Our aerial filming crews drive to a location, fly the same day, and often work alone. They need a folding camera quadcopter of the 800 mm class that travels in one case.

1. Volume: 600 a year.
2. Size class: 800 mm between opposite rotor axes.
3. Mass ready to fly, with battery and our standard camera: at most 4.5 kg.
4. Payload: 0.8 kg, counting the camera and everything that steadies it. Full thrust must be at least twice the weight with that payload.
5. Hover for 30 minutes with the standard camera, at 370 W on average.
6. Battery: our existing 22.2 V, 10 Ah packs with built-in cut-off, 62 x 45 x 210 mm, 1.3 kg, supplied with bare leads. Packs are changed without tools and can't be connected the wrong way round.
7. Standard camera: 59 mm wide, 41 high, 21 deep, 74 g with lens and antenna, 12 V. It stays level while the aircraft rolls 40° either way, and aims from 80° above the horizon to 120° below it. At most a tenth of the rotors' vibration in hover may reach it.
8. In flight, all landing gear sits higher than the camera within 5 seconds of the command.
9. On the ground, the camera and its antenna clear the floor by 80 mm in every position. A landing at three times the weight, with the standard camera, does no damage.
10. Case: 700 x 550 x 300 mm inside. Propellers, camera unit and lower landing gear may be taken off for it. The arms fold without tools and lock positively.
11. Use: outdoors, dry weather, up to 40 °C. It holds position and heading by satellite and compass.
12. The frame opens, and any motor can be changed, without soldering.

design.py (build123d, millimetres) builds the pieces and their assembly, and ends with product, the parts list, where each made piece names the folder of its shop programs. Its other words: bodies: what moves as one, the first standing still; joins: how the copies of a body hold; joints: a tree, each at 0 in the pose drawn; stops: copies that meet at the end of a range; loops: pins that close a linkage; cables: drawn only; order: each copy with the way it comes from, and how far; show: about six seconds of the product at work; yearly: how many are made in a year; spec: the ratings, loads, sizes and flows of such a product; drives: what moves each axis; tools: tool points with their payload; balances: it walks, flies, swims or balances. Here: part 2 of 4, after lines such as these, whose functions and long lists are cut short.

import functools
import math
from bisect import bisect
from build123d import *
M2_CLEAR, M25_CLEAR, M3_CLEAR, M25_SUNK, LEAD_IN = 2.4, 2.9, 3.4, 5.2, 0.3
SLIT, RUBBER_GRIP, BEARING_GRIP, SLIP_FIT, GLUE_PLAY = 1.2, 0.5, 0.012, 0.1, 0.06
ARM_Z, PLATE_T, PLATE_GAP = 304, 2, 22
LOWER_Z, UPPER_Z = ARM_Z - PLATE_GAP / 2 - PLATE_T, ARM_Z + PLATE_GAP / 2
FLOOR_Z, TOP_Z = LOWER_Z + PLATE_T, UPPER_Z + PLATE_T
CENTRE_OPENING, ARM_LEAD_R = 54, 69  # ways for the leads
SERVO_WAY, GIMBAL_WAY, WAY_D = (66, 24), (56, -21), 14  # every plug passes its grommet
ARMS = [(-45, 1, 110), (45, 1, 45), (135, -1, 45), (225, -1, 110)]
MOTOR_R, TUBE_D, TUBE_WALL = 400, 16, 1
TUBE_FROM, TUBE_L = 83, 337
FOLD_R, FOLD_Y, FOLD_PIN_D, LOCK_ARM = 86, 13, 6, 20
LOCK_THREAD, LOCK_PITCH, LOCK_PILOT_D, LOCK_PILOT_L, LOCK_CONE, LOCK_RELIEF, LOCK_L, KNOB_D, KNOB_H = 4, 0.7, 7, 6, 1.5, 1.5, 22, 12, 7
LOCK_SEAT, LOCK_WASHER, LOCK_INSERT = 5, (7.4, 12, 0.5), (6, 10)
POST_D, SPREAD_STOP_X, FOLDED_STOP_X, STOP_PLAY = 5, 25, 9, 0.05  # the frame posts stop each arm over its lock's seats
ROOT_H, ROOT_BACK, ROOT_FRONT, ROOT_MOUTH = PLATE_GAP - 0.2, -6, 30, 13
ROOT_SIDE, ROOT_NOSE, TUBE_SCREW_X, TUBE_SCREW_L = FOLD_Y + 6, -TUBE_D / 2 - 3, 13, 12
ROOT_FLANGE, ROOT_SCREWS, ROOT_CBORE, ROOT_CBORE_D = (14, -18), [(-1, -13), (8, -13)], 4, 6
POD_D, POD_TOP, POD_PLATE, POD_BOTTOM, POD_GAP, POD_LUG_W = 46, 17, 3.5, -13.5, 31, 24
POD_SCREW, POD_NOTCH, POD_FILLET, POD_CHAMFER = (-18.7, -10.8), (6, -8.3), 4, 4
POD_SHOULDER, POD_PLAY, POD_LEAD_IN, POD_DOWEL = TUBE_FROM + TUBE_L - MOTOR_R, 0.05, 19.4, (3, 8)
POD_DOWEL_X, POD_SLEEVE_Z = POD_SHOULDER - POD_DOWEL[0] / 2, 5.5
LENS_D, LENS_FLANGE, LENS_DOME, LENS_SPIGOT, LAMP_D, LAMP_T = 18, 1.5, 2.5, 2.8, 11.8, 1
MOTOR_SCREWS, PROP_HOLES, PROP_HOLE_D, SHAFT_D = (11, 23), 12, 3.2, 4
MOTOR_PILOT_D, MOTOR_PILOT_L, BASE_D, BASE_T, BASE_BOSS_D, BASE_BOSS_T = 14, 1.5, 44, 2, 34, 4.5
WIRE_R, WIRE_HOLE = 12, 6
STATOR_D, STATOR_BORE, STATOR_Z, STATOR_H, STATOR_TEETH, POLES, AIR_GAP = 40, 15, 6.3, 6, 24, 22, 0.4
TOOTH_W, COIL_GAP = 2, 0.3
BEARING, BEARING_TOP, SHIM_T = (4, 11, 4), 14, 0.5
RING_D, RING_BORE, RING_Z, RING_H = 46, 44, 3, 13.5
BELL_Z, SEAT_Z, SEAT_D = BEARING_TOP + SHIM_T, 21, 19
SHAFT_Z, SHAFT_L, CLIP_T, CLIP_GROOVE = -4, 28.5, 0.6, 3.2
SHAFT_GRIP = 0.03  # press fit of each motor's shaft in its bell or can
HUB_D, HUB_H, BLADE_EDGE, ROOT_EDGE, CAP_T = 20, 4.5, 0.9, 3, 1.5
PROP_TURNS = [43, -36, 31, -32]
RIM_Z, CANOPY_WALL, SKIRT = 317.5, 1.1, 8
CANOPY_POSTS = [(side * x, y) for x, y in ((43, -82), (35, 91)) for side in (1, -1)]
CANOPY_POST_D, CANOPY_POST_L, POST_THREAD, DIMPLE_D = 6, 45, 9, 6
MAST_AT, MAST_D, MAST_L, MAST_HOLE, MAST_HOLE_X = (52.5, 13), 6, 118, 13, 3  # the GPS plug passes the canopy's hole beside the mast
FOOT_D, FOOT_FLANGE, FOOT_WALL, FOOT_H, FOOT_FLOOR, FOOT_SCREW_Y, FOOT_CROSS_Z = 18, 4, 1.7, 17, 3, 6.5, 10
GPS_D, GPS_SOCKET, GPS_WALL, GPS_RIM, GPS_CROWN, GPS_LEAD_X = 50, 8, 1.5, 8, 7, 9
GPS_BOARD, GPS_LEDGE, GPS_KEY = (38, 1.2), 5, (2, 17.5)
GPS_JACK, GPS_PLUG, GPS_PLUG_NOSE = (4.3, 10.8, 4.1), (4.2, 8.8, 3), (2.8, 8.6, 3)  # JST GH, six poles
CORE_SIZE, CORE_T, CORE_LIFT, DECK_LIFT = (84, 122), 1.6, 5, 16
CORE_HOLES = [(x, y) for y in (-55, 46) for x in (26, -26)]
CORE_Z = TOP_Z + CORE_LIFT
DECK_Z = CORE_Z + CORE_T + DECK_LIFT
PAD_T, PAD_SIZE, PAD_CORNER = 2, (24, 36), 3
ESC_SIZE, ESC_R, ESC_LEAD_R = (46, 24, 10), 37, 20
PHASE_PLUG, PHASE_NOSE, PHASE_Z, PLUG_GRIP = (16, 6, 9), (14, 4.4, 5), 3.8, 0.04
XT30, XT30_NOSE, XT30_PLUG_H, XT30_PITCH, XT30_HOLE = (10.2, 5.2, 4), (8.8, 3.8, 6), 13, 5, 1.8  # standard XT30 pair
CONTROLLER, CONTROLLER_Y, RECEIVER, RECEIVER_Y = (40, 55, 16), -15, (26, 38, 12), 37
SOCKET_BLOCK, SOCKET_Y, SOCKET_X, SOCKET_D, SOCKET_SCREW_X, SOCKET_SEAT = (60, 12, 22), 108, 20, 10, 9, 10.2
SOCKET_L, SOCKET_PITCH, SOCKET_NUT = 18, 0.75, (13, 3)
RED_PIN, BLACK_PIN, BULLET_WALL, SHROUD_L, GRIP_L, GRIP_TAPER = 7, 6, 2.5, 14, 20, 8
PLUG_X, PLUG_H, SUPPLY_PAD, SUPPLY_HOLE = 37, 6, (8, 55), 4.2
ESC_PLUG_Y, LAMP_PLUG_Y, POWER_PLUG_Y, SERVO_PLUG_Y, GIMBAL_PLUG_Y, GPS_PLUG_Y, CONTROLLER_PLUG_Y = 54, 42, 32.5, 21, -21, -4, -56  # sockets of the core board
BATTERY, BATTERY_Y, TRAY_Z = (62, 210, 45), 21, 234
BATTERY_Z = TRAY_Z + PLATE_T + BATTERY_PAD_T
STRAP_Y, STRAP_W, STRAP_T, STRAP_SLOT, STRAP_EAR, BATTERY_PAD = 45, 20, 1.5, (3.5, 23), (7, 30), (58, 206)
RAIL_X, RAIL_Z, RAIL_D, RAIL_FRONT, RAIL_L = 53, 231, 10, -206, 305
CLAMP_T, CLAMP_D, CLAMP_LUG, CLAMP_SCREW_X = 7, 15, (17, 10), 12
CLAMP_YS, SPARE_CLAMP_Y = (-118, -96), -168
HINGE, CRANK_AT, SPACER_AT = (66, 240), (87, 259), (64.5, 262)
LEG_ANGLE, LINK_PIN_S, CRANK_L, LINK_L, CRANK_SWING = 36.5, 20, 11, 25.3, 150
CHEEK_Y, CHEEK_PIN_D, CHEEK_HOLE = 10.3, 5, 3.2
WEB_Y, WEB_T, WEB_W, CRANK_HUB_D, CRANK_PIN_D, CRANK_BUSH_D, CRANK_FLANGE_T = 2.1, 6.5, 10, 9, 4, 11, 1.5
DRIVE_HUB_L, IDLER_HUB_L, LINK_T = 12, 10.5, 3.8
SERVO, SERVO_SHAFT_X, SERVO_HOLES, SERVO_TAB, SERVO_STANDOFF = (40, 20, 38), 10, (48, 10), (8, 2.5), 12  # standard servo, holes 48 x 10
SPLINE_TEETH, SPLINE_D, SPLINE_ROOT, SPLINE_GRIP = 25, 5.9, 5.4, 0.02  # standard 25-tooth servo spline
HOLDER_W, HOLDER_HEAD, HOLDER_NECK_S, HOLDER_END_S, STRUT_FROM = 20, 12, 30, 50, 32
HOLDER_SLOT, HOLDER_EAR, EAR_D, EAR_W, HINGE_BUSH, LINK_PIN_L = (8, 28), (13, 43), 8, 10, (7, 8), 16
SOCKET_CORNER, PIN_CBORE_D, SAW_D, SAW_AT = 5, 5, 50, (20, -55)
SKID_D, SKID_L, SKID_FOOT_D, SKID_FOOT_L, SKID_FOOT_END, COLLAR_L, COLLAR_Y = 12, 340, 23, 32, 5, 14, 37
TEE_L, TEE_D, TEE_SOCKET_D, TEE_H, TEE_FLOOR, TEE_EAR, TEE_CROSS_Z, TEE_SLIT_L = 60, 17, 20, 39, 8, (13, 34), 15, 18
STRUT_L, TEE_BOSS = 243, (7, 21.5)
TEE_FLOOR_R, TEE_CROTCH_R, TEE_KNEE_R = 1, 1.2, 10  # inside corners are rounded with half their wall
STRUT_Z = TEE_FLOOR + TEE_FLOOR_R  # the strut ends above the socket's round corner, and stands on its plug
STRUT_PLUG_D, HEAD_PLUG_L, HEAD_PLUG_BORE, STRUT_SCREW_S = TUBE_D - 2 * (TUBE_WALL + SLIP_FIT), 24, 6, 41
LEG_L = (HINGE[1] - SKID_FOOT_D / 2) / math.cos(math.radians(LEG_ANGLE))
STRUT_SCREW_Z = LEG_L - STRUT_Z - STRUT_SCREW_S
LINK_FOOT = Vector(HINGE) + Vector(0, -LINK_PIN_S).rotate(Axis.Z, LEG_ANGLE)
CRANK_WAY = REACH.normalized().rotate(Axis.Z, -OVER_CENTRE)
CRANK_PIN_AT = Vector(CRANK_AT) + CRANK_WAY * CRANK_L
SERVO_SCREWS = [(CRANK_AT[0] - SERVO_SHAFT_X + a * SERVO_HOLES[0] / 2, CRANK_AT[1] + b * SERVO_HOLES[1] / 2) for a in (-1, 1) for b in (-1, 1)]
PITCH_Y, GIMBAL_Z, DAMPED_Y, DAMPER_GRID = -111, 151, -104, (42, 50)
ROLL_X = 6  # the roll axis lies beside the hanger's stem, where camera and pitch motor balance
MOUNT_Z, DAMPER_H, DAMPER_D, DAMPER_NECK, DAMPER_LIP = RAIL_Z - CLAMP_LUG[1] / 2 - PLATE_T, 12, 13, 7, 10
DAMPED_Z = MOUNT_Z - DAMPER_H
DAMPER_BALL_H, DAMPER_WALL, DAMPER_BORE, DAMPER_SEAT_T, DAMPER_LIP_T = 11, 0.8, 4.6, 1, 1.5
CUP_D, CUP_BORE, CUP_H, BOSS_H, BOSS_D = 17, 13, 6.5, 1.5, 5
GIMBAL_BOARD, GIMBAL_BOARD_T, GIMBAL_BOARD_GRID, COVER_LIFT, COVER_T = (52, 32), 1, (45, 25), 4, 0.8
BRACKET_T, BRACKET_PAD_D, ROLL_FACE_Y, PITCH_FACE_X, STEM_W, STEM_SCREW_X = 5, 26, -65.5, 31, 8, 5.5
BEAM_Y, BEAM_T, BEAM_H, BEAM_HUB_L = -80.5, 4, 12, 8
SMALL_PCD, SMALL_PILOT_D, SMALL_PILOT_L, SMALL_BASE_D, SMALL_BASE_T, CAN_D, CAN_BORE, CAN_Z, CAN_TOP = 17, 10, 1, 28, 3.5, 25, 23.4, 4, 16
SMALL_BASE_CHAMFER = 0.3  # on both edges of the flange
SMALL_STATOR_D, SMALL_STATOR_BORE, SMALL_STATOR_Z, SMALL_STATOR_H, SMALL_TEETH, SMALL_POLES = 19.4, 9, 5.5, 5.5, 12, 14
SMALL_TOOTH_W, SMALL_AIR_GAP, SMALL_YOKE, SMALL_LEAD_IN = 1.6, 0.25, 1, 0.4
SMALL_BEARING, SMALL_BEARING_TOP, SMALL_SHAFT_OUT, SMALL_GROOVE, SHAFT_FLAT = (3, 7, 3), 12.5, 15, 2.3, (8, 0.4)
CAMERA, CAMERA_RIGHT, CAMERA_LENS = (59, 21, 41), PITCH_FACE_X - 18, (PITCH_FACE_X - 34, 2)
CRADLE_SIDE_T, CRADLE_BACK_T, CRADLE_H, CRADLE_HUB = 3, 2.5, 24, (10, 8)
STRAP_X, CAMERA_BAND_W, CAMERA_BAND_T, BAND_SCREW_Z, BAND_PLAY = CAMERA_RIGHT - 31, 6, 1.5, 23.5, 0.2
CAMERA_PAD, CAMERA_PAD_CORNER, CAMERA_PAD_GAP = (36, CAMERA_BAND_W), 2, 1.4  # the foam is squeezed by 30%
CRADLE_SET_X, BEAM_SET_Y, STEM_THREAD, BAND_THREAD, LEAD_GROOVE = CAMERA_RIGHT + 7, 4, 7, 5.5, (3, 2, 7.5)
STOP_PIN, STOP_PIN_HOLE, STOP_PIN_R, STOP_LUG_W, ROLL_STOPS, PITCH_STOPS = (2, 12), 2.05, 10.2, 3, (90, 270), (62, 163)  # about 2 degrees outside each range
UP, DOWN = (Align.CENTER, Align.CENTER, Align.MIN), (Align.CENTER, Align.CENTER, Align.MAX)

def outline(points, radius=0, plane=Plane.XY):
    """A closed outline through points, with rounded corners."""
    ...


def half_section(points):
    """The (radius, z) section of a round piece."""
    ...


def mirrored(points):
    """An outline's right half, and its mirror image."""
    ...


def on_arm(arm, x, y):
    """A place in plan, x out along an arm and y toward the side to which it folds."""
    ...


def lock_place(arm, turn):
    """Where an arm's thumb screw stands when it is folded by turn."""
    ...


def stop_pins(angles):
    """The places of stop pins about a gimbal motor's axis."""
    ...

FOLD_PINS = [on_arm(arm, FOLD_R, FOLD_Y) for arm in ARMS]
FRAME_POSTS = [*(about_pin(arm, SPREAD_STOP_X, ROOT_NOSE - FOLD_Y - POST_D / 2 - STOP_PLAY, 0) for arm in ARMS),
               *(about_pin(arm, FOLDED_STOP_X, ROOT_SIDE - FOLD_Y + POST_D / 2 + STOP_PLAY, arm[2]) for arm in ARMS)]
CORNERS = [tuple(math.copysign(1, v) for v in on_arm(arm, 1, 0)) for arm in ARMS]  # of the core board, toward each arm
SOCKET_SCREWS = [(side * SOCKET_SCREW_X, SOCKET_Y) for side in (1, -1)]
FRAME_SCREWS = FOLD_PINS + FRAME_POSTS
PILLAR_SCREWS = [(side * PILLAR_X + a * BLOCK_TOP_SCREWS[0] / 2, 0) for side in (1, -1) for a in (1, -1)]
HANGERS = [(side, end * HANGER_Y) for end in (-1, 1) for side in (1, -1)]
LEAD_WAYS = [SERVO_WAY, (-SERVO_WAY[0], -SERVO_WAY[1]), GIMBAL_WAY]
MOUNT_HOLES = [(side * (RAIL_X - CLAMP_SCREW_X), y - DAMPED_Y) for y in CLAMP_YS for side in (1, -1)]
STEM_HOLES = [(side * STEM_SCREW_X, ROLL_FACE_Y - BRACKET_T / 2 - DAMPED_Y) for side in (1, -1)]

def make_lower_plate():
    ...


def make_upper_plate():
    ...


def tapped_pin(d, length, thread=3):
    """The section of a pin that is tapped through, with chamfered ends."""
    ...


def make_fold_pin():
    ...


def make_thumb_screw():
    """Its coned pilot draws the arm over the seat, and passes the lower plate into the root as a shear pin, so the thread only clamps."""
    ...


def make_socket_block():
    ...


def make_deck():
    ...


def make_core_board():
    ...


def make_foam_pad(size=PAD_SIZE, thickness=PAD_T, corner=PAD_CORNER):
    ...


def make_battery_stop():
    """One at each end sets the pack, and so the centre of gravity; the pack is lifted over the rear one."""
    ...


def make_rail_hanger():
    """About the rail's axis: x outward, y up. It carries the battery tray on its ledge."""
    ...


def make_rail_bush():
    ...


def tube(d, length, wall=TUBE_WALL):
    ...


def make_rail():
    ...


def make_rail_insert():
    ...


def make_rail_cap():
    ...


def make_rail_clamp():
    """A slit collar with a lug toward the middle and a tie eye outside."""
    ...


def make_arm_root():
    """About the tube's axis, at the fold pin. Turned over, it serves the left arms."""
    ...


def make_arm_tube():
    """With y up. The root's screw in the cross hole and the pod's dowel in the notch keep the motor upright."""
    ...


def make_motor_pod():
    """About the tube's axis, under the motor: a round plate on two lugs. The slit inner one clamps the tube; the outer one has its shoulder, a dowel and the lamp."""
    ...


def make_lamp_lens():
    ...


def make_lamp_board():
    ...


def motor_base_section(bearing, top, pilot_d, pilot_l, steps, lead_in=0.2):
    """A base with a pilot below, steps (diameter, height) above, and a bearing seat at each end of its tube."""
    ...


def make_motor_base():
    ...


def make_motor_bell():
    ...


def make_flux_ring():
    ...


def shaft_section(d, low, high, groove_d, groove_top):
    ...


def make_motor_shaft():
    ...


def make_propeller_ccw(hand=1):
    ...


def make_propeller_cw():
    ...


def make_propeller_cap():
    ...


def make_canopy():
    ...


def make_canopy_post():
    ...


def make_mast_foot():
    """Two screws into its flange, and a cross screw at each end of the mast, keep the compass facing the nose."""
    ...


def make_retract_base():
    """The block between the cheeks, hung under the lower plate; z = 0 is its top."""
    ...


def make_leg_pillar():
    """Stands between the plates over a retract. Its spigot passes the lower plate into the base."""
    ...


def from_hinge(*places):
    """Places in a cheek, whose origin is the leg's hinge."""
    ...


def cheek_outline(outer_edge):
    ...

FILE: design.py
def make_outer_cheek():
    with BuildPart() as part:
        extrude(cheek_outline([(82, 246), (95, 252), (97, 268)]), PLATE_T, dir=(0, 0, 1))
    return part.part


def make_servo_cheek():
    with BuildPart() as part:
        extrude(cheek_outline([(82, 246), (105, 250), (105, 268), (94, 274)]), PLATE_T, dir=(0, 0, 1))
        with Locations((0, 0, PLATE_T)), Locations(*from_hinge(*SERVO_SCREWS)):
            CounterSinkHole(M25_CLEAR / 2, M25_SUNK / 2, counter_sink_angle=90)
    return part.part


def make_cheek_pin():
    with BuildPart() as part:
        revolve(tapped_pin(CHEEK_PIN_D, 2 * CHEEK_Y), Axis.Z)
    return part.part


def make_crank_bush():
    bore, r = CRANK_HUB_D / 2, CRANK_BUSH_D / 2 - GLUE_PLAY
    with BuildPart() as part:
        revolve(half_section([(bore + LEAD_IN, -CRANK_FLANGE_T), (r + 1, -CRANK_FLANGE_T), (r + 1, 0), (r, 0), (r, PLATE_T - 0.2), (r - 0.2, PLATE_T), (bore, PLATE_T), (bore, LEAD_IN - CRANK_FLANGE_T)]), Axis.Z)
    return part.part


def spline_points(under=0):
    return [tuple(Vector(((SPLINE_D, SPLINE_ROOT)[k % 2] - under) / 2, 0).rotate(Axis.Z, 180 * k / SPLINE_TEETH))[:2] for k in range(2 * SPLINE_TEETH)]


def crank_blank(hub_l):
    with BuildPart() as part:
        with BuildSketch():
            SlotCenterPoint((CRANK_L / 2, 0), (CRANK_L, 0), WEB_W)
        extrude(amount=WEB_T)
        Cylinder(CRANK_HUB_D / 2 - 0.025, hub_l, align=UP)
        chamfer(part.edges().sort_by(Axis.Z)[-1], LEAD_IN)
        with Locations((CRANK_L, 0)):
            Hole(CRANK_PIN_D / 2 - 0.01)
    return part.part


def make_drive_crank():
    with BuildPart() as part:
        add(crank_blank(DRIVE_HUB_L))
        extrude(outline(spline_points(SPLINE_GRIP)), DRIVE_HUB_L, dir=(0, 0, 1), mode=Mode.SUBTRACT)
    return part.part


def make_idler_crank():
    with BuildPart() as part:
        add(crank_blank(IDLER_HUB_L))
        Hole(1.5)
    return part.part


def make_link():
    with BuildPart() as part:
        with BuildSketch():
            Rectangle(LINK_L, 5)
            with GridLocations(LINK_L, 0, 2, 1):
                Circle(4)
                Circle(CRANK_PIN_D / 2 + 0.025, mode=Mode.SUBTRACT)
        extrude(amount=LINK_T / 2, both=True)
    return part.part


def make_link_pin():
    with BuildPart() as part:
        revolve(tapped_pin(CRANK_PIN_D, LINK_PIN_L, 2.5), Axis.Z)
    return part.part


def make_leg_holder():
    """About the hinge, with the leg along -z and x outward: a slotted head and a slit socket."""
    ear_x, ear_s = HOLDER_EAR
    with BuildPart() as part:
        with BuildSketch(Plane.XZ):
            Circle(HOLDER_HEAD / 2)
            Rectangle(HOLDER_HEAD, HOLDER_NECK_S, align=(Align.CENTER, Align.MAX))
        extrude(amount=HOLDER_W / 2, both=True)
        with BuildSketch(Plane.XY.offset(-HOLDER_END_S)):
            RectangleRounded(HOLDER_W, HOLDER_W, SOCKET_CORNER)
        extrude(amount=HOLDER_END_S - HOLDER_NECK_S)
        with BuildSketch(Plane.XZ):
            SlotCenterPoint((ear_x / 2, -ear_s), (ear_x, -ear_s), EAR_D)
        extrude(amount=EAR_W / 2, both=True)
        with Locations(Location((0, 0, -HOLDER_END_S), (180, 0, 0))):
            CounterSinkHole(TUBE_D / 2, TUBE_D / 2 + 0.5, HOLDER_END_S - STRUT_FROM, 90)
        with BuildSketch(Plane.YZ), Locations((0, -sum(HOLDER_SLOT) / 2)):
            SlotOverall(HOLDER_SLOT[1] - HOLDER_SLOT[0], 2 * WEB_Y, rotation=90)
        extrude(amount=HOLDER_W, both=True, mode=Mode.SUBTRACT)
        with Locations(Plane.XZ):
            Hole(HINGE_BUSH[0] / 2)
        with Locations(*(Plane((0, side * HOLDER_W / 2, -LINK_PIN_S), z_dir=(0, side, 0)) for side in (1, -1))):
            CounterBoreHole(CRANK_PIN_D / 2 + 0.01, PIN_CBORE_D / 2, (HOLDER_W - LINK_PIN_L) / 2)
        with Locations(Plane.XZ), Locations(SAW_AT):
            Cylinder(SAW_D / 2, SLIT, mode=Mode.SUBTRACT)
        with Locations(Plane((ear_x, 0, -ear_s), z_dir=(0, 1, 0))):
            Cylinder(M3_CLEAR / 2, EAR_W, align=UP, mode=Mode.SUBTRACT)
            Cylinder(1.5, EAR_W, align=DOWN, mode=Mode.SUBTRACT)
        with Locations(Plane((0, 0, -STRUT_SCREW_S), z_dir=(-1, 0, 0))):
            Cylinder((3 + SLIP_FIT) / 2, HOLDER_W, align=UP, mode=Mode.SUBTRACT)
    return part.part


def make_strut():
    with BuildPart() as part:
        revolve(tube(TUBE_D, STRUT_L), Axis.Z)
        with Locations(Plane.XZ.shift_origin((0, 0, TEE_CROSS_Z - STRUT_Z))):
            Hole(M25_CLEAR / 2)
        with Locations(Plane.YZ.shift_origin((0, 0, STRUT_SCREW_Z))):
            Cylinder((3 + SLIP_FIT) / 2, TUBE_D, align=UP, mode=Mode.SUBTRACT)
    return part.part


def make_head_plug():
    """Backs the strut's wall past the mouth of the holder, and takes the screw that keeps the skid fore and aft. z = 0 is the strut's top."""
    with BuildPart() as part:
        Cylinder(STRUT_PLUG_D / 2, HEAD_PLUG_L, align=DOWN)
        chamfer(part.edges().sort_by(Axis.Z)[0], LEAD_IN)
        Hole(HEAD_PLUG_BORE / 2)
        with Locations(Plane.YZ.shift_origin((0, 0, STRUT_SCREW_Z - STRUT_L))):
            Cylinder(1.5, TUBE_D, align=UP, mode=Mode.SUBTRACT)
    return part.part


def make_strut_plug():
    """Fills the strut's end, so that the cross screw doesn't crush the tube, and stands on the floor of the T-joint."""
    with BuildPart() as part:
        Cylinder(STRUT_PLUG_D / 2, 2 * (TEE_CROSS_Z - TEE_FLOOR), align=UP)
        chamfer(part.edges().sort_by(Axis.Z)[-1], LEAD_IN)
        with Locations(Plane.XZ.shift_origin((0, 0, TEE_CROSS_Z - TEE_FLOOR))):
            Hole(M25_CLEAR / 2)
    return part.part


def tee_blank():
    """The outside of the T-joint, about the skid's axis, with the strut along z."""
    knee = (TEE_SOCKET_D / 2, TEE_FLOOR + 1)
    with BuildPart() as part:
        revolve(outline([(0, -TEE_L / 2), (TEE_D / 2 - 0.35, -TEE_L / 2), (TEE_D / 2, 0), (TEE_D / 2 - 0.35, TEE_L / 2), (0, TEE_L / 2)]), Axis.Y)
        with BuildSketch(Plane.XZ) as socket:
            add(outline([(0, 0), (TEE_D / 2 - 1, 0), knee, (TEE_SOCKET_D / 2, TEE_H), (0, TEE_H)]))
            fillet(socket.vertices().sort_by_distance(knee)[0], TEE_KNEE_R)
        revolve(axis=Axis.Z)
        fillet(part.edges(Select.NEW), TEE_CROTCH_R)
        with BuildSketch(Plane.XZ):
            SlotCenterPoint((TEE_EAR[0] / 2, TEE_EAR[1]), TEE_EAR, EAR_D)
        extrude(amount=EAR_D / 2, both=True, taper=1)
        with BuildSketch(Plane.XZ), Locations((0, TEE_CROSS_Z)):  # flat seats for the cross screw and its nut
            Circle(TEE_BOSS[0] / 2)
        extrude(amount=TEE_BOSS[1] / 2, both=True, taper=1)
    return part.part


def make_t_joint():
    with BuildPart() as part:
        add(tee_blank())
        with Locations((0, 0, TEE_H)):
            CounterSinkHole(TUBE_D / 2, TUBE_D / 2 + 0.5, TEE_H - TEE_FLOOR, 90)
            fillet(part.edges(Select.LAST).sort_by(Axis.Z)[0], TEE_FLOOR_R)
            Box(TEE_H, SLIT, TEE_SLIT_L, align=(Align.MIN, Align.CENTER, Align.MAX), mode=Mode.SUBTRACT)
        with Locations(Plane.XZ):
            Hole(SKID_D / 2 + 0.05)
            with Locations(TEE_EAR, (0, TEE_CROSS_Z)):
                Hole(M25_CLEAR / 2)
    return part.part


def make_skid():
    with BuildPart() as part:
        revolve(tube(SKID_D, SKID_L), Axis.Z)
    return part.part


def make_skid_collar():
    bore, r, half = (SKID_D - RUBBER_GRIP) / 2, SKID_FOOT_D / 2, COLLAR_L / 2
    with BuildPart() as part:
        revolve(half_section([(bore, -half), (r - 2.5, -half), (r - 0.3, 2.5 - half), (r, 0), (r - 0.3, half - 2.5), (r - 2.5, half), (bore, half)]), Axis.Z)
    return part.part


def make_skid_foot():
    """A ribbed rubber cap; z = 0 is the tube's end."""
    bore, r, mouth = (SKID_D - RUBBER_GRIP) / 2, SKID_FOOT_D / 2, SKID_FOOT_END - SKID_FOOT_L
    with BuildPart() as part:
        revolve(half_section([(0, 0), (bore, 0), (bore, mouth), (r - 3, mouth), (r - 0.5, mouth + 6), (r, -12), (r, -8), (r - 1.3, -7), (r - 1.5, SKID_FOOT_END - 1.5), (r - 3, SKID_FOOT_END), (0, SKID_FOOT_END)]), Axis.Z)
    return part.part


# ---------------------------------------------------------------- gimbal

def make_gimbal_mount():
    """The latticed plate under the rail clamps, about the middle of the four dampers."""
    with BuildPart() as part:
        with BuildSketch():
            RectangleRounded(DAMPER_GRID[0] + 16, DAMPER_GRID[1] + 16, 8)
            with Locations(*((0, y - DAMPED_Y) for y in CLAMP_YS)):
                RectangleRounded(2 * (RAIL_X - CLAMP_SCREW_X + 4), 8, 3)
            with GridLocations(24, 18, 2, 2):
                RectangleRounded(18, 14, 4, mode=Mode.SUBTRACT)
            with GridLocations(0, DAMPER_GRID[1], 1, 2):
                SlotOverall(24, 8, mode=Mode.SUBTRACT)
        extrude(amount=PLATE_T)
        with GridLocations(*DAMPER_GRID, 2, 2):
            Hole(DAMPER_NECK / 2)
        with Locations(*MOUNT_HOLES):
            Hole(M3_CLEAR / 2)
    return part.part


def make_damper():
    """A thin ball of 30 Shore A silicone with a neck and a lip at each end. At 0.5 N/mm, four carry the gimbal at 15 Hz, a quarter of the rotors' hover speed."""
    half, neck, lip, bore = DAMPER_H / 2, DAMPER_NECK / 2, DAMPER_LIP / 2, DAMPER_BORE / 2
    seat, over, end = half - DAMPER_SEAT_T, half + PLATE_T, half + PLATE_T + DAMPER_LIP_T
    with BuildPart() as part:
        with BuildSketch(Plane.XZ):
            add(outline([(0, seat - 1), (neck, seat - 1), (lip, seat + 0.5), (lip, half), (neck, half), (neck, over), (lip, over), (lip - 0.7, end), (0, end)]))
            mirror(about=Plane.XZ)
            Ellipse(DAMPER_D / 2, DAMPER_BALL_H / 2)
            Ellipse(DAMPER_D / 2 - DAMPER_WALL, DAMPER_BALL_H / 2 - DAMPER_WALL, mode=Mode.SUBTRACT)
            split(bisect_by=Plane.YZ.offset(bore))
        revolve(axis=Axis.Z)
    return part.part


def make_damped_plate():
    """Hangs on the dampers by four cups; z = 0 is its top."""
    with BuildPart() as part:
        with BuildSketch():
            Rectangle(GIMBAL_BOARD[0], DAMPER_GRID[1])
            with Locations((0, STEM_HOLES[0][1] - 6)):
                RectangleRounded(18, 21, 3)
        extrude(amount=-PLATE_T)
        with GridLocations(*DAMPER_GRID, 2, 2):
            Cylinder(CUP_D / 2, CUP_H, align=DOWN)
            Hole(DAMPER_NECK / 2)
            with Locations((0, 0, -PLATE_T)):
                Cylinder(CUP_BORE / 2, CUP_H, align=DOWN, mode=Mode.SUBTRACT)
        with GridLocations(*GIMBAL_BOARD_GRID, 2, 2):
            Cylinder(BOSS_D / 2, BOSS_H, align=UP)
            Hole(1)
        with Locations(*STEM_HOLES):
            Hole(M25_CLEAR / 2)
    return part.part


def gimbal_board_outline():
    with BuildSketch() as sketch:
        RectangleRounded(*GIMBAL_BOARD, 2)
        with GridLocations(*GIMBAL_BOARD_GRID, 2, 2):
            Circle(1.1, mode=Mode.SUBTRACT)
    return sketch.sketch


def make_gimbal_board():
    with BuildPart() as part:
        extrude(gimbal_board_outline(), GIMBAL_BOARD_T)
    return part.part


def make_board_cover():
    with BuildPart() as part:
        extrude(gimbal_board_outline(), COVER_T)
    return part.part


def make_gimbal_hanger():
    """About the roll axis, y up; z = 0 is the motor's face."""
    top = DAMPED_Z - PLATE_T - GIMBAL_Z
    with BuildPart() as part:
        with BuildSketch():
            Circle(BRACKET_PAD_D / 2)
            with Locations((ROLL_X, 0)):
                add(outline(mirrored([(STEM_W / 2, 0), (STEM_W / 2, top - 13), (STEM_SCREW_X + 3.5, top - 9), (STEM_SCREW_X + 3.5, top)])))
            Circle(SMALL_PILOT_D / 2 + 0.05, mode=Mode.SUBTRACT)
        extrude(amount=BRACKET_T, dir=(0, 0, -1))
        with PolarLocations(SMALL_PCD / 2, 4, 45):
            Hole(M2_CLEAR / 2)
        with Locations(*stop_pins(ROLL_STOPS)):
            Hole(STOP_PIN_HOLE / 2)
        with Locations(*(Plane((ROLL_X + x, top, -BRACKET_T / 2), z_dir=(0, 1, 0)) for x, _ in STEM_HOLES)):
            Cylinder(1.25, STEM_THREAD, align=DOWN, mode=Mode.SUBTRACT)
    return part.part


def make_roll_arm():
    """About the point where roll and pitch cross: a beam behind the camera, and a pad for the pitch motor."""
    back, side = BEAM_Y - PITCH_Y, PITCH_FACE_X - BRACKET_T
    with BuildPart() as part:
        bends = {(side, back): 8, (PITCH_FACE_X, back + BEAM_T): 12, (10, back + BEAM_T): 6.5}
        with BuildSketch() as beam:
            add(outline([(-6, back), (side, back), (side, 0), (PITCH_FACE_X, 0), (PITCH_FACE_X, back + BEAM_T), (10, back + BEAM_T), (6, back + BEAM_HUB_L), (-6, back + BEAM_HUB_L)]))
            for corner, radius in bends.items():
                fillet(beam.vertices().sort_by_distance(corner)[0], radius)
        extrude(amount=BEAM_H / 2, both=True)
        with Locations(Plane.YZ.offset(side)):
            Cylinder(BRACKET_PAD_D / 2, BRACKET_T, align=UP)
            Hole(SMALL_PILOT_D / 2 + 0.05, BRACKET_T)
            with PolarLocations(SMALL_PCD / 2, 4, 45):
                Hole(M2_CLEAR / 2, BRACKET_T)
            with Locations(*stop_pins(PITCH_STOPS)):
                Hole(STOP_PIN_HOLE / 2, BRACKET_T)
        with Locations(Plane.XZ):
            Hole(SMALL_BEARING[0] / 2 + 0.01)
        with Locations((0, back + BEAM_SET_Y)):
            Cylinder(1.25, BEAM_H, align=UP, mode=Mode.SUBTRACT)
    return part.part


def make_cradle():
    """About the point where roll and pitch cross: a side plate with its hub and stop lug, and a back plate with a bar for the band."""
    back, outside = CAMERA[1] / 2, CAMERA_RIGHT + CRADLE_SIDE_T
    with BuildPart() as part:
        with BuildSketch(Plane.XZ.offset(-back)) as plate:
            with Locations(((STRAP_X + outside) / 2, 0)):
                Rectangle(outside - STRAP_X, CRADLE_H)
            with Locations((STRAP_X, 0)):
                RectangleRounded(CAMERA_BAND_W, 2 * BAND_SCREW_Z + 5, 1)
            fillet([v for v in plate.vertices() if abs(v.X - STRAP_X - CAMERA_BAND_W / 2) + abs(abs(v.Y) - CRADLE_H / 2) < 0.1], 5.5)
            with Locations((STRAP_X, BAND_SCREW_Z), (STRAP_X, -BAND_SCREW_Z)):
                Circle(M2_CLEAR / 2, mode=Mode.SUBTRACT)
        extrude(amount=-CRADLE_BACK_T)
        with Locations((CAMERA_RIGHT, back, 0)):
            Box(CRADLE_SIDE_T, back + 8, CRADLE_H, align=(Align.MIN, Align.MAX, Align.CENTER))
        with BuildSketch(Plane.YZ.offset(outside)) as hub:
            Circle(CRADLE_HUB[0] / 2)
            Rectangle(STOP_LUG_W, CRADLE_H / 2, align=(Align.CENTER, Align.MAX))
            fillet(hub.vertices().filter_by_position(Axis.Y, -CRADLE_HUB[0] / 2, -1), 3.2)
        extrude(amount=CRADLE_HUB[1])
        with Locations(Plane.YZ.offset(outside)):
            Hole(SMALL_BEARING[0] / 2 + 0.01)
        with Locations((CRADLE_SET_X, 0)):
            Cylinder(1.25, CRADLE_HUB[0], align=UP, mode=Mode.SUBTRACT)
    return part.part


def make_camera_band():
    """A U round the camera's front, x up and y aft. It seats on the cradle, and presses the camera back through a foam pad."""
    half, front, end, wall = CAMERA[2] / 2 + BAND_PLAY, -CAMERA[1] / 2 - CAMERA_PAD_GAP, CAMERA[1] / 2, CAMERA_BAND_T
    with BuildPart() as part:
        extrude(outline(mirrored([(half + wall, front - wall), (half + wall, end - 10), (BAND_SCREW_Z + 2.5, end - 7.5), (BAND_SCREW_Z + 2.5, end), (half, end), (half, front + 1.5), (half - 1.5, front)])), CAMERA_BAND_W / 2, both=True, dir=(0, 0, 1))
        with Locations(*(Plane((side * BAND_SCREW_Z, end, 0), z_dir=(0, 1, 0)) for side in (1, -1))):
            Cylinder(1, BAND_THREAD, align=DOWN, mode=Mode.SUBTRACT)
    return part.part


def make_camera_pad():
    return make_foam_pad(CAMERA_PAD, PAD_T, CAMERA_PAD_CORNER)


def make_gimbal_motor_base():
    with BuildPart() as part:
        revolve(motor_base_section(SMALL_BEARING, SMALL_BEARING_TOP, SMALL_PILOT_D, SMALL_PILOT_L, [(SMALL_BASE_D, SMALL_BASE_T), (SMALL_STATOR_BORE + 1.4, SMALL_STATOR_Z), (SMALL_STATOR_BORE - 0.04, SMALL_BEARING_TOP)], SMALL_LEAD_IN), Axis.Z)
        chamfer(part.edges().filter_by(GeomType.CIRCLE).group_by(SortBy.RADIUS)[-1], SMALL_BASE_CHAMFER)
        with PolarLocations(SMALL_PCD / 2, 4, 45):
            Hole(1)
        with BuildSketch(Plane.XY.offset(SMALL_BASE_T)):  # way out for the lead
            SlotCenterPoint((0, SMALL_BASE_D / 2), (0, LEAD_GROOVE[2]), LEAD_GROOVE[0])
        extrude(amount=-LEAD_GROOVE[1], mode=Mode.SUBTRACT)
    return part.part


def make_gimbal_motor_can():
    r, floor, bore = CAN_D / 2, SMALL_BEARING_TOP + SHIM_T, (SMALL_BEARING[0] - SHAFT_GRIP) / 2
    with BuildPart() as part:
        revolve(half_section([(bore, floor), (CAN_BORE / 2, floor), (CAN_BORE / 2, CAN_Z), (r, CAN_Z), (r, CAN_TOP - 0.8), (r - 0.8, CAN_TOP), (bore, CAN_TOP)]), Axis.Z)
    return part.part


def make_gimbal_shaft():
    with BuildPart() as part:
        revolve(shaft_section(SMALL_BEARING[0], -SMALL_SHAFT_OUT, CAN_TOP, SMALL_GROOVE, -SMALL_PILOT_L - SHIM_T), Axis.Z)
        with Locations((0, SMALL_BEARING[0] / 2 - SHAFT_FLAT[1], -SMALL_SHAFT_OUT)):
            Box(5, 2, SHAFT_FLAT[0], align=(Align.CENTER, Align.MIN, Align.MIN), mode=Mode.SUBTRACT)
    return part.part


# ---------------------------------------------------------------- bought parts

@functools.cache
def make_screw(d, length, head="button"):
    """ISO 7380 button, ISO 4762 cap or ISO 7045 pan head, or an ISO 4026 set screw."""
    across, high = {("button", 2.5): (4.7, 1.4), ("button", 3): (5.7, 1.65), ("cap", 2.5): (4.5, 2.5), ("cap", 3): (5.5, 3), ("pan", 2): (4, 1.6)}.get((head, d), (0, 0))
    crown = [(across / 2, 0), (across / 2, high - 0.25), (across / 2 - 0.25, high)] if head == "cap" else [(across / 2, 0), (across / 2, 0.2 * high), (0.4 * across, 0.65 * high), (0.25 * across, high)]
    with BuildPart() as part:
        revolve(half_section([(0, -length), (0.38 * d, -length), (d / 2, 0.12 * d - length), (d / 2, 0), *(crown if high else []), (0, high)]), Axis.Z)
        with BuildSketch(Plane.XY.offset(high)):
            RegularPolygon(d * (0.4 if head == "cap" else 0.3), 6, major_radius=False)
        extrude(amount=-0.35 * d, mode=Mode.SUBTRACT)
    return part.part


def make_sunk_screw(d, length):
    """ISO 7046 countersunk screw, its head flush with z = 0."""
    head, rim = M25_SUNK / 2 - 0.25, -0.25
    with BuildPart() as part:
        revolve(half_section([(0, -length), (0.38 * d, -length), (d / 2, 0.12 * d - length), (d / 2, rim + d / 2 - head), (head, rim), (head, 0), (0, 0)]), Axis.Z)
        with PolarLocations(0, 2, 0, 180):
            Box(d, 0.5, 1.6, mode=Mode.SUBTRACT)
    return part.part


@functools.cache
def make_ring(bore, outside, width):
    """A washer, shim, spacer, sleeve bush or bearing ring."""
    with BuildPart() as part:
        revolve(tube(outside, width, (outside - bore) / 2), Axis.Z)
    return part.part


@functools.cache
def make_hexagon(thread, flats, length):
    """A nut, or a standoff that is tapped through."""
    with BuildPart() as part:
        with BuildSketch():
            RegularPolygon(flats / 2, 6, major_radius=False)
            Circle(thread / 2, mode=Mode.SUBTRACT)
        extrude(amount=length)
    return part.part


def make_lock_nut():
    """ISO 10511 M2.5, with its nylon insert."""
    with BuildPart() as part:
        add(make_hexagon(2.5, 5, 2))
        add(make_ring(2.5, 4.6, 2.75))
    return part.part


def make_clip(groove, outside):
    with BuildPart() as part:
        with BuildSketch():
            Circle(outside / 2)
            Circle(groove / 2, mode=Mode.SUBTRACT)
            Rectangle(outside, groove * 0.85, align=(Align.MIN, Align.CENTER), mode=Mode.SUBTRACT)
        extrude(amount=CLIP_T)
    return part.part


def make_dowel(d, length):
    with BuildPart() as part:
        Cylinder(d / 2, length, align=UP)
        chamfer(part.edges().filter_by(GeomType.CIRCLE), d / 10)
    return part.part


def make_stator_core(d, bore, height, teeth, tooth_w):
    with BuildPart() as part:
        with BuildSketch():
            Circle(d / 2)
            Circle(d / 2 - 0.8, mode=Mode.SUBTRACT)
            with PolarLocations(d / 2, teeth, 180 / teeth):
                Rectangle(3, 1.2, mode=Mode.SUBTRACT)
            with PolarLocations(d / 4 - 0.2, teeth):
                Rectangle(d / 2 - 0.4, tooth_w)
            Circle(0.28 * d)
            Circle(bore / 2, mode=Mode.SUBTRACT)
        extrude(amount=height)
    return part.part


def make_winding(d, height, teeth, tooth_w):
    """A coil round each tooth, widening outward with its slot, tied by the ring of end connections."""
    inner, outer = 0.28 * d + 0.3, d / 2 - 1.1
    with BuildPart() as coil:
        for r in (inner, outer):
            with BuildSketch(Plane.YZ.offset(r)), Locations((0, height / 2)):
                RectangleRounded(math.tau * r / teeth - COIL_GAP, height + 2.2, 1)
        loft(ruled=True)
        Box(d, tooth_w, height, align=UP, mode=Mode.SUBTRACT)
    with BuildPart() as part:
        with Locations((0, 0, -1.2)):
            add(make_ring(2 * inner + 0.6, 2 * outer - 0.6, 0.6))
        with PolarLocations(0, teeth):
            add(coil.part)
    return part.part


def make_magnet_ring(outside, inside, height, poles, yoke=0):
    """Arc magnets in their spacing cage, on a steel yoke if the can is of aluminium."""
    with BuildPart() as part:
        revolve(tube(outside, height, (outside - inside) / 2), Axis.Z)
        with Locations((0, 0, 0.8)), PolarLocations(outside / 2 - yoke, poles):
            Box(3, 1, height, align=(Align.MAX, Align.CENTER, Align.MIN), mode=Mode.SUBTRACT)
    return part.part


def make_case(size, radius=3):
    """A cased unit or a battery pack."""
    with BuildPart() as part:
        Box(*size, align=UP)
        fillet(part.edges(), radius)
    return part.part


def keyed(size):
    """The outline of a plug, with two corners cut off, so that it goes in one way only."""
    x, y, corner = size[0] / 2, size[1] / 2, 0.3 * size[1]
    return outline([(x, -y), (x, y), (corner - x, y), (-x, y - corner), (-x, corner - y), (corner - x, -y)])


def make_esc():
    with BuildPart() as part:
        add(make_case(ESC_SIZE, 1.5))
        with Locations((7, 0, ESC_SIZE[2])), GridLocations(0, 4, 1, 5):
            Box(26, 1.5, 2, align=UP)
        with BuildSketch(Plane.YZ.offset(ESC_SIZE[0] / 2)), Locations((0, PHASE_Z)):  # socket of the phases
            add(keyed(PHASE_NOSE))
        extrude(amount=-PHASE_NOSE[2], mode=Mode.SUBTRACT)
    return part.part


def make_phase_plug():  # its contacts snap in once the wires are through the arm
    with BuildPart() as part:
        Box(*PHASE_PLUG, align=UP)
        extrude(keyed([size + PLUG_GRIP for size in PHASE_NOSE]), PHASE_NOSE[2], dir=(0, 0, -1))
    return part.part

def make_xt30_socket():
    with BuildPart() as part:
        extrude(keyed(XT30), XT30[2], dir=(0, 0, 1))
        extrude(keyed(XT30_NOSE), XT30[2] + XT30_NOSE[2], dir=(0, 0, 1))
        with GridLocations(XT30_PITCH, 0, 2, 1):
            Cylinder(XT30_HOLE / 2 - 0.1, CORE_T + 1, align=DOWN)
    return part.part


def make_xt30_plug():
    with BuildPart() as part:
        extrude(keyed(XT30), XT30_PLUG_H, dir=(0, 0, 1))
        extrude(keyed([size - PLUG_GRIP for size in XT30_NOSE]), XT30_NOSE[2], dir=(0, 0, 1), mode=Mode.SUBTRACT)
    return part.part


def make_strap():
    height = BATTERY_Z + BATTERY[2] - TRAY_Z
    with BuildPart() as part:
        with BuildSketch(Plane.XZ), Locations((0, height / 2)):
            RectangleRounded(BATTERY[0] + 2 * STRAP_T, height + 2 * STRAP_T, STRAP_T)
            Rectangle(BATTERY[0], height, mode=Mode.SUBTRACT)
        extrude(amount=STRAP_W / 2, both=True)
    return part.part


def make_grommet():
    bore, r, lip = WAY_D / 2 - 1.2, WAY_D / 2, WAY_D / 2 + 1
    with BuildPart() as part:
        revolve(half_section([(bore, -1), (lip, -1), (lip, 0), (r, 0), (r, PLATE_T), (lip, PLATE_T), (lip, PLATE_T + 1), (bore, PLATE_T + 1)]), Axis.Z)
    return part.part


def make_power_socket(pin):
    """The aircraft's side: a bullet pin, set back in a shroud, on a threaded insulating body."""
    r, bore, tip = pin / 2, pin / 2 + BULLET_WALL + SLIP_FIT, SHROUD_L - 3
    with BuildPart() as part:
        revolve(half_section([(0, -SOCKET_L), (SOCKET_D / 2, -SOCKET_L), (SOCKET_D / 2, 0), (bore + 1.4, 0), (bore + 1.4, SHROUD_L), (bore + 0.5, SHROUD_L), (bore, SHROUD_L - 0.5),
                              (bore, 2), (r, 2), (r, tip - 1), (r - 1, tip), (0, tip)]), Axis.Z)
    return part.part


def make_power_plug(pin):
    """The pack's live side: a female contact deep in an insulating nose. Red's nose is too thick for the black shroud, and black's bore too narrow for the red pin."""
    r, nose, tip = (pin - PLUG_GRIP) / 2, pin / 2 + BULLET_WALL, 2.5 - SHROUD_L
    with BuildPart() as part:
        revolve(half_section([(0, -2), (r, -2), (r, tip), (nose - 0.5, tip), (nose, tip + 0.5), (nose, 0), (nose + 1.5, 0), (nose + 1.5, GRIP_L), (4, GRIP_L + GRIP_TAPER), (0, GRIP_L + GRIP_TAPER)]), Axis.Z)
    return part.part


SERVO_CASE_SCREWS = [(a * 17.5 - SERVO_SHAFT_X, b * 7.5) for a in (-1, 1) for b in (-1, 1)]


def make_servo():
    """About its output, z = 0 at the top of the case. The holes in its tabs are the bores of its eyelets."""
    with BuildPart() as part:
        with Locations((-SERVO_SHAFT_X, 0)):
            Box(*SERVO, align=DOWN)
            fillet(part.edges().filter_by(Axis.Z), 1.5)
            with Locations((0, 0, -SERVO_TAB[0])):
                Box(SERVO_HOLES[0] + 7, SERVO[1] - 2, SERVO_TAB[1], align=DOWN)
            with GridLocations(*SERVO_HOLES, 2, 2):
                Hole(M25_CLEAR / 2)
        Cylinder(6, 2, align=UP)
        Hole(2.55, 6)
        with Locations(*(Location((x, y, -SERVO[2]), (180, 0, 0)) for x, y in SERVO_CASE_SCREWS)):
            CounterBoreHole(1, 2.1, 1.6, 16)
    return part.part


def make_servo_output():
    with BuildPart() as part:
        with Locations((0, 0, -6)):
            Cylinder(2.5, 8.2, align=UP)
        extrude(outline(spline_points(), plane=Plane.XY.offset(2.2)), 5, dir=(0, 0, 1))
    return part.part


def make_gps_module():
    """A round board with a notch toward the nose, its patch antenna above and its socket below."""
    with BuildPart() as part:
        Cylinder(GPS_BOARD[0] / 2, GPS_BOARD[1], align=UP)
        Box(25, 25, 5.2, align=UP)
        with Locations((0, SLIP_FIT - GPS_KEY[1])):
            Box(GPS_KEY[0] + 2 * SLIP_FIT, 5, 5, align=(Align.CENTER, Align.MAX, Align.CENTER), mode=Mode.SUBTRACT)
        with Locations((GPS_LEAD_X, 0, -GPS_JACK[2])):
            Box(*GPS_JACK, align=UP)
            Box(*GPS_PLUG_NOSE, align=UP, mode=Mode.SUBTRACT)
    return part.part


def make_gps_plug():
    with BuildPart() as part:
        Box(*GPS_PLUG, align=DOWN)
        Box(GPS_PLUG_NOSE[0] + PLUG_GRIP, *GPS_PLUG_NOSE[1:], align=UP)
    return part.part


def make_camera():
    with BuildPart() as part:
        Box(*CAMERA)
        chamfer(part.edges().filter_by(Axis.X), 1.5)
        with Locations((-14, -CAMERA[1] / 2, -4)), GridLocations(2.5, 0, 3, 1):  # microphone slots
            Box(1, 1.2, 6, mode=Mode.SUBTRACT)
        with BuildSketch(Plane.XY.offset(CAMERA[2] / 2)), Locations((-18, 0)):  # shutter button
            SlotOverall(10, 6)
        extrude(amount=0.8)
    return part.part


def make_camera_lens():
    with BuildPart() as part:
        with BuildSketch():
            RectangleRounded(22, 24, 5)
        extrude(amount=3)
        revolve(half_section([(0, 3), (10, 3), (10, 11), (9, 12), (7.5, 12), (6.5, 10), (3.5, 11), (0, 11.4)]), Axis.Z)
    return part.part


def make_video_antenna():
    with BuildPart() as part:
        revolve(half_section([(0, 0), (3, 0), (5, 3), (13, 5), (17, 8), (17, 10), (15, 13), (9, 16), (0, 17)]), Axis.Z)
    return part.part


# ---------------------------------------------------------------- places

def facing(origin, z_dir, x_dir=None):
    """A place whose z points along z_dir: for a screw, out of the work."""
    return Location(Plane(origin=origin, x_dir=x_dir, z_dir=z_dir))


def at(place, x=0, y=0, z=0):
    """A point of a placed piece."""
    return [round(v, 3) for v in (place * Pos(x, y, z)).position]


def way(place, x=0, y=0, z=0):
    """A direction of a placed piece."""
    return [round(v, 5) for v in (place * Pos(x, y, z)).position - place.position]


OVER = Rot(180, 0, 0)
ARM_AT = [Pos(0, 0, ARM_Z) * Rot(0, 0, heading) for heading, _, _ in ARMS]
ROOT_AT = [arm * Pos(FOLD_R, 0, 0) * Rot(90 - 90 * hand, 0, 0) for arm, (_, hand, _) in zip(ARM_AT, ARMS)]
LOCK_AT = [Pos(*lock_place(arm, 0), LOWER_Z - LOCK_WASHER[2]) for arm in ARMS]
POD_AT = [arm * Pos(MOTOR_R, 0, 0) for arm in ARM_AT]
LAMP_AT = [pod * facing((POD_D / 2, 0, 0), (1, 0, 0), (0, 1, 0)) for pod in POD_AT]
MOTOR_AT = [pod * Pos(0, 0, POD_TOP) for pod in POD_AT]
ROTOR_AT = [Pos(motor.position) * Rot(0, 0, turn) for motor, turn in zip(MOTOR_AT, PROP_TURNS)]
ESC_AT = [Pos(0, 0, FLOOR_Z) * Rot(0, 0, heading) * Pos(ESC_R, 0, 0) for heading, _, _ in ARMS]
PHASE_AT = [esc * facing((ESC_SIZE[0] / 2, 0, PAD_T + PHASE_Z), (1, 0, 0), (0, 1, 0)) for esc in ESC_AT]
XT30_AT = [Pos(side * PLUG_X, end * POWER_PLUG_Y, CORE_Z + CORE_T) * Rot(0, 0, 90 * end) for side, end in CORNERS]
SOCKET_Z = UPPER_Z - SOCKET_BLOCK[2] / 2
SOCKET_AT = [facing((side * SOCKET_X, SOCKET_Y + SOCKET_BLOCK[1] / 2, SOCKET_Z), (0, 1, 0), (0, 0, 1)) for side in (1, -1)]
SIDES = [Rot(0, 0, 0), Rot(0, 0, 180)]
LEG_AT = [side * Pos(HINGE[0], 0, HINGE[1]) * Rot(0, -LEG_ANGLE, 0) for side in SIDES]
TEE_AT = [leg * Pos(0, 0, -LEG_L) * Rot(0, 0, 180) for leg in LEG_AT]
SERVO_Y = CHEEK_Y + PLATE_T + SERVO_STANDOFF - SERVO_TAB[0]
SERVO_AT = [side * facing((CRANK_AT[0], SERVO_Y, CRANK_AT[1]), (0, -1, 0), (1, 0, 0)) for side in SIDES]
CRANK_DIR = (CRANK_WAY.X, 0, CRANK_WAY.Y)
LINK_MIDDLE, LINK_WAY = (CRANK_PIN_AT + LINK_FOOT) / 2, CRANK_PIN_AT - LINK_FOOT
GPS_AT = Pos(*MAST_AT, TOP_Z + FOOT_FLOOR + MAST_L)
GPS_PLUG_AT = GPS_AT * Pos(GPS_LEAD_X, 0, GPS_LEDGE - GPS_JACK[2])
DAMPED_AT, CROSS_AT = Pos(0, DAMPED_Y, DAMPED_Z), Pos(ROLL_X, PITCH_Y, GIMBAL_Z)
SMALL_AT = [facing((ROLL_X, ROLL_FACE_Y, GIMBAL_Z), (0, 1, 0), (-1, 0, 0)), facing((ROLL_X + PITCH_FACE_X, PITCH_Y, GIMBAL_Z), (1, 0, 0), (0, 1, 0))]
CAMERA_LEFT = CAMERA_RIGHT - CAMERA[0]
RAIL_ENDS = [facing((side * RAIL_X, RAIL_FRONT + RAIL_L * (end > 0), RAIL_Z), (0, end, 0)) for end in (-1, 1) for side in (1, -1)]
CLAMP_AT = [facing((side * RAIL_X, y, RAIL_Z), (0, -side, 0), (side, 0, 0)) for y in (*CLAMP_YS, SPARE_CLAMP_Y) for side in (1, -1)]
HANGER_AT = [facing((side * RAIL_X, y, RAIL_Z), (0, -side, 0), (side, 0, 0)) for side, y in HANGERS]
BOARD_POSTS = [DAMPED_AT * Pos(0, 0, BOSS_H) * place for place in GridLocations(*GIMBAL_BOARD_GRID, 2, 2)]
DECK_TOP = DECK_Z + PLATE_T


def across(x, z, y, outward=1, x_dir=None):
    """A place on a line along y."""
    return facing((x, y, z), (0, outward, 0), x_dir)


if __name__ == "__main__":
    fold_pin, thumb_screw, arm_root, arm_tube, motor_pod = make_fold_pin(), make_thumb_screw(), make_arm_root(), make_arm_tube(), make_motor_pod()
    lamp_lens, lamp_board, pad, esc, strap = make_lamp_lens(), make_lamp_board(), make_foam_pad(), make_esc(), make_strap()
    motor_base, motor_bell, flux_ring, motor_shaft = make_motor_base(), make_motor_bell(), make_flux_ring(), make_motor_shaft()
    stator_core, winding = make_stator_core(STATOR_D, STATOR_BORE, STATOR_H, STATOR_TEETH, TOOTH_W), make_winding(STATOR_D, STATOR_H, STATOR_TEETH, TOOTH_W)
    magnet_ring, motor_clip = make_magnet_ring(RING_BORE - GLUE_PLAY, STATOR_D + 2 * AIR_GAP, STATOR_H + 3, POLES), make_clip(CLIP_GROOVE, 7)
    propeller_cw, propeller_ccw, propeller_cap = make_propeller_cw(), make_propeller_ccw(), make_propeller_cap()
    rail_hanger, rail_bush, rail, rail_insert, rail_cap, rail_clamp = make_rail_hanger(), make_rail_bush(), make_rail(), make_rail_insert(), make_rail_cap(), make_rail_clamp()
    retract_base, servo_cheek, outer_cheek, cheek_pin, crank_bush = make_retract_base(), make_servo_cheek(), make_outer_cheek(), make_cheek_pin(), make_crank_bush()
    drive_crank, idler_crank, crank_pin, link, link_pin = make_drive_crank(), make_idler_crank(), make_dowel(CRANK_PIN_D, 16), make_link(), make_link_pin()
    servo, servo_output, leg_holder, strut, strut_plug, t_joint = make_servo(), make_servo_output(), make_leg_holder(), make_strut(), make_strut_plug(), make_t_joint()
    skid, skid_collar, skid_foot, canopy_post, damper = make_skid(), make_skid_collar(), make_skid_foot(), make_canopy_post(), make_damper()
    small_base, small_can, small_shaft, small_clip = make_gimbal_motor_base(), make_gimbal_motor_can(), make_gimbal_shaft(), make_clip(SMALL_GROOVE, 6)
    small_core = make_stator_core(SMALL_STATOR_D, SMALL_STATOR_BORE, SMALL_STATOR_H, SMALL_TEETH, SMALL_TOOTH_W)
    small_winding = make_winding(SMALL_STATOR_D, SMALL_STATOR_H, SMALL_TEETH, SMALL_TOOTH_W)
    small_magnets = make_magnet_ring(CAN_BORE - GLUE_PLAY, SMALL_STATOR_D + 2 * SMALL_AIR_GAP, SMALL_STATOR_H + 2.5, SMALL_POLES, SMALL_YOKE)
    xt30_socket, xt30_plug, phase_plug, grommet, sunk_screw, lock_nut = make_xt30_socket(), make_xt30_plug(), make_phase_plug(), make_grommet(), make_sunk_screw(2.5, 6), make_lock_nut()
    leg_pillar, head_plug, battery_stop, pod_dowel, stop_pin = make_leg_pillar(), make_head_plug(), make_battery_stop(), make_dowel(*POD_DOWEL), make_dowel(*STOP_PIN)
    bearing_zs, small_bearing_zs = (-MOTOR_PILOT_L, BEARING_TOP - BEARING[2]), (-SMALL_PILOT_L, SMALL_BEARING_TOP - SMALL_BEARING[2])

    assembly = Compound(children=[
        Pos(0, 0, LOWER_Z) * make_lower_plate(),  # Lower plate-1
        Pos(0, 0, UPPER_Z) * make_upper_plate(),  # Upper plate-1
        *[Pos(x, y, FLOOR_Z) * fold_pin for x, y in FOLD_PINS],  # Fold pin
        *[Pos(x, y, FLOOR_Z) * make_ring(3, POST_D, PLATE_GAP) for x, y in FRAME_POSTS],  # Frame post
        Pos(0, SOCKET_Y, SOCKET_Z) * make_socket_block(),  # Socket block-1
        *[Pos(x, y, TOP_Z) * make_screw(3, 12) for x, y in SOCKET_SCREWS],  # Socket block screw
        *[Pos(x, y, z) * grommet for z in (LOWER_Z, UPPER_Z) for x, y in LEAD_WAYS],  # Grommet
        *[Pos(*on_arm(arm, ARM_LEAD_R, 0), UPPER_Z) * grommet for arm in ARMS],  # Grommet
        *[Pos(x, y, LOWER_Z) * OVER * make_screw(3, 8) for x, y in FRAME_SCREWS],  # Lower plate screw
        *[Pos(x, y, TOP_Z) * make_screw(3, 8) for x, y in FRAME_SCREWS + PILLAR_SCREWS],  # Upper plate screw
        *[place * make_ring(*LOCK_WASHER) for place in LOCK_AT],  # Lock washer
        *[place * thumb_screw for place in LOCK_AT],  # Thumb screw

        *[place * arm_root for place in ROOT_AT],  # Arm root
        *[place * Pos(x, y, ROOT_H / 2 - ROOT_CBORE) * make_screw(3, 16, "cap") for place in ROOT_AT for x, y in ROOT_SCREWS],  # Root screw
        *[place * Pos(LOCK_ARM, FOLD_Y, -LOCK_INSERT[1] / 2) * make_ring(LOCK_THREAD, *LOCK_INSERT) for place in ROOT_AT],  # Lock insert
        *[place * across(TUBE_SCREW_X, 0, ROOT_SIDE - 0.5) * make_screw(3, TUBE_SCREW_L, "set") for place in ROOT_AT],  # Tube screw
        *[arm * facing((TUBE_FROM, 0, 0), (1, 0, 0), (0, 1, 0)) * arm_tube for arm in ARM_AT],  # Arm tube
        *[arm * facing((FOLD_R + ROOT_BACK, 0, 0), (1, 0, 0)) * make_ring(ROOT_MOUTH - 2, ROOT_MOUTH - 0.05, 3) for arm in ARM_AT],  # Root sleeve
        *[place * Pos(-WIRE_R, 0, POD_SLEEVE_Z) * make_ring(WIRE_HOLE - 1.2, WIRE_HOLE - 0.05, POD_TOP + BASE_BOSS_T - POD_SLEEVE_Z) for place in POD_AT],  # Pod sleeve
        *[place * motor_pod for place in POD_AT],  # Motor pod
        *[place * Pos(POD_DOWEL_X, 0, POD_BOTTOM) * pod_dowel for place in POD_AT],  # Pod dowel
        *[place * facing((POD_SCREW[0], POD_NOTCH[0], POD_SCREW[1]), (0, 1, 0)) * make_screw(2.5, 12, "cap") for place in POD_AT],  # Pod screw
        *[place * lamp_lens for place in LAMP_AT],  # Lamp lens
        *[place * Pos(0, 0, -LENS_SPIGOT) * lamp_board for place in LAMP_AT],  # Lamp board

        *[place * motor_base for place in MOTOR_AT],  # Motor base
        *[place * hole * Pos(0, 0, -POD_PLATE) * OVER * make_screw(3, 8) for place in MOTOR_AT for hole in GridLocations(*MOTOR_SCREWS, 2, 2)],  # Motor screw
        *[place * Pos(0, 0, STATOR_Z) * stator_core for place in MOTOR_AT],  # Stator core
        *[place * Pos(0, 0, STATOR_Z) * winding for place in MOTOR_AT],  # Stator winding
        *[place * Pos(0, 0, z) * make_ring(6.4, *BEARING[1:]) for place in MOTOR_AT for z in bearing_zs],  # Motor bearing outer ring
        *[place * Pos(0, 0, z) * make_ring(SHAFT_D, 6.3, BEARING[2]) for place in MOTOR_AT for z in bearing_zs],  # Motor bearing inner ring
        *[place * Pos(0, 0, z) * make_ring(SHAFT_D, 6, SHIM_T) for place in MOTOR_AT for z in (-MOTOR_PILOT_L - SHIM_T, BEARING_TOP)],  # Motor shim
        *[place * Pos(0, 0, -MOTOR_PILOT_L - SHIM_T - CLIP_T) * motor_clip for place in MOTOR_AT],  # Motor clip
        *[place * motor_shaft for place in ROTOR_AT],  # Motor shaft
        *[place * motor_bell for place in ROTOR_AT],  # Motor bell
        *[place * Pos(0, 0, RING_Z) * flux_ring for place in ROTOR_AT],  # Flux ring
        *[place * Pos(0, 0, STATOR_Z - 1.5) * magnet_ring for place in ROTOR_AT],  # Magnet ring
        *[place * Pos(0, 0, SEAT_Z) * propeller_cw for place in ROTOR_AT[0::2]],  # Propeller CW
        *[place * Pos(0, 0, SEAT_Z) * propeller_ccw for place in ROTOR_AT[1::2]],  # Propeller CCW
        *[place * Pos(0, 0, SEAT_Z + HUB_H) * propeller_cap for place in ROTOR_AT],  # Propeller cap
        *[place * Pos(side * PROP_HOLES / 2, 0, SEAT_Z + HUB_H + CAP_T) * make_screw(3, 12) for place in ROTOR_AT for side in (1, -1)],  # Propeller screw

        *[place * Rot(0, 0, 90) * pad for place in ESC_AT],  # Foam pad
        *[Pos(0, y, DECK_TOP) * pad for y in (CONTROLLER_Y, RECEIVER_Y)],  # Foam pad
        *[place * Pos(0, 0, PAD_T) * esc for place in ESC_AT],  # Speed controller
        *[place * phase_plug for place in PHASE_AT],  # Phase plug
        *[Pos(x, y, TOP_Z) * make_ring(3.2, 6, CORE_LIFT) for x, y in CORE_HOLES],  # Core spacer
        Pos(0, 0, CORE_Z) * make_core_board(),  # Core board-1
        *[place * xt30_socket for place in XT30_AT],  # Supply socket
        *[place * Pos(0, 0, XT30[2]) * xt30_plug for place in XT30_AT],  # Supply plug
        *[Pos(x, y, CORE_Z + CORE_T) * make_hexagon(3, 5.5, DECK_LIFT) for x, y in CORE_HOLES],  # Deck standoff
        *[Pos(x, y, UPPER_Z) * OVER * make_screw(3, 16) for x, y in CORE_HOLES],  # Core screw
        Pos(0, 0, DECK_Z) * make_deck(),  # Deck-1
        *[Pos(x, y, DECK_TOP) * make_screw(3, 8) for x, y in CORE_HOLES],  # Deck screw
        Pos(0, CONTROLLER_Y, DECK_TOP + PAD_T) * make_case(CONTROLLER),  # Flight controller-1
        Pos(0, RECEIVER_Y, DECK_TOP + PAD_T) * make_case(RECEIVER, 2),  # Receiver-1
        SOCKET_AT[0] * make_power_socket(RED_PIN),  # Red socket-1
        SOCKET_AT[1] * make_power_socket(BLACK_PIN),  # Black socket-1
        *[place * Pos(0, 0, -SOCKET_BLOCK[1]) * OVER * make_hexagon(SOCKET_D, *SOCKET_NUT) for place in SOCKET_AT],  # Socket nut
        SOCKET_AT[0] * Pos(0, 0, SHROUD_L) * make_power_plug(RED_PIN),  # Red plug-1
        SOCKET_AT[1] * Pos(0, 0, SHROUD_L) * make_power_plug(BLACK_PIN),  # Black plug-1

        *[Pos(x, y, TOP_Z) * canopy_post for x, y in CANOPY_POSTS],  # Canopy post
        *[Pos(x, y, UPPER_Z) * OVER * make_screw(3, 8) for x, y in CANOPY_POSTS],  # Post screw
        Pos(0, 0, RIM_Z) * make_canopy(),  # Canopy-1
        *[Pos(x, y, TOP_Z + CANOPY_POST_L + CANOPY_WALL) * make_screw(2.5, 6) for x, y in CANOPY_POSTS],  # Canopy screw
        Pos(*MAST_AT, TOP_Z) * make_mast_foot(),  # Mast foot-1
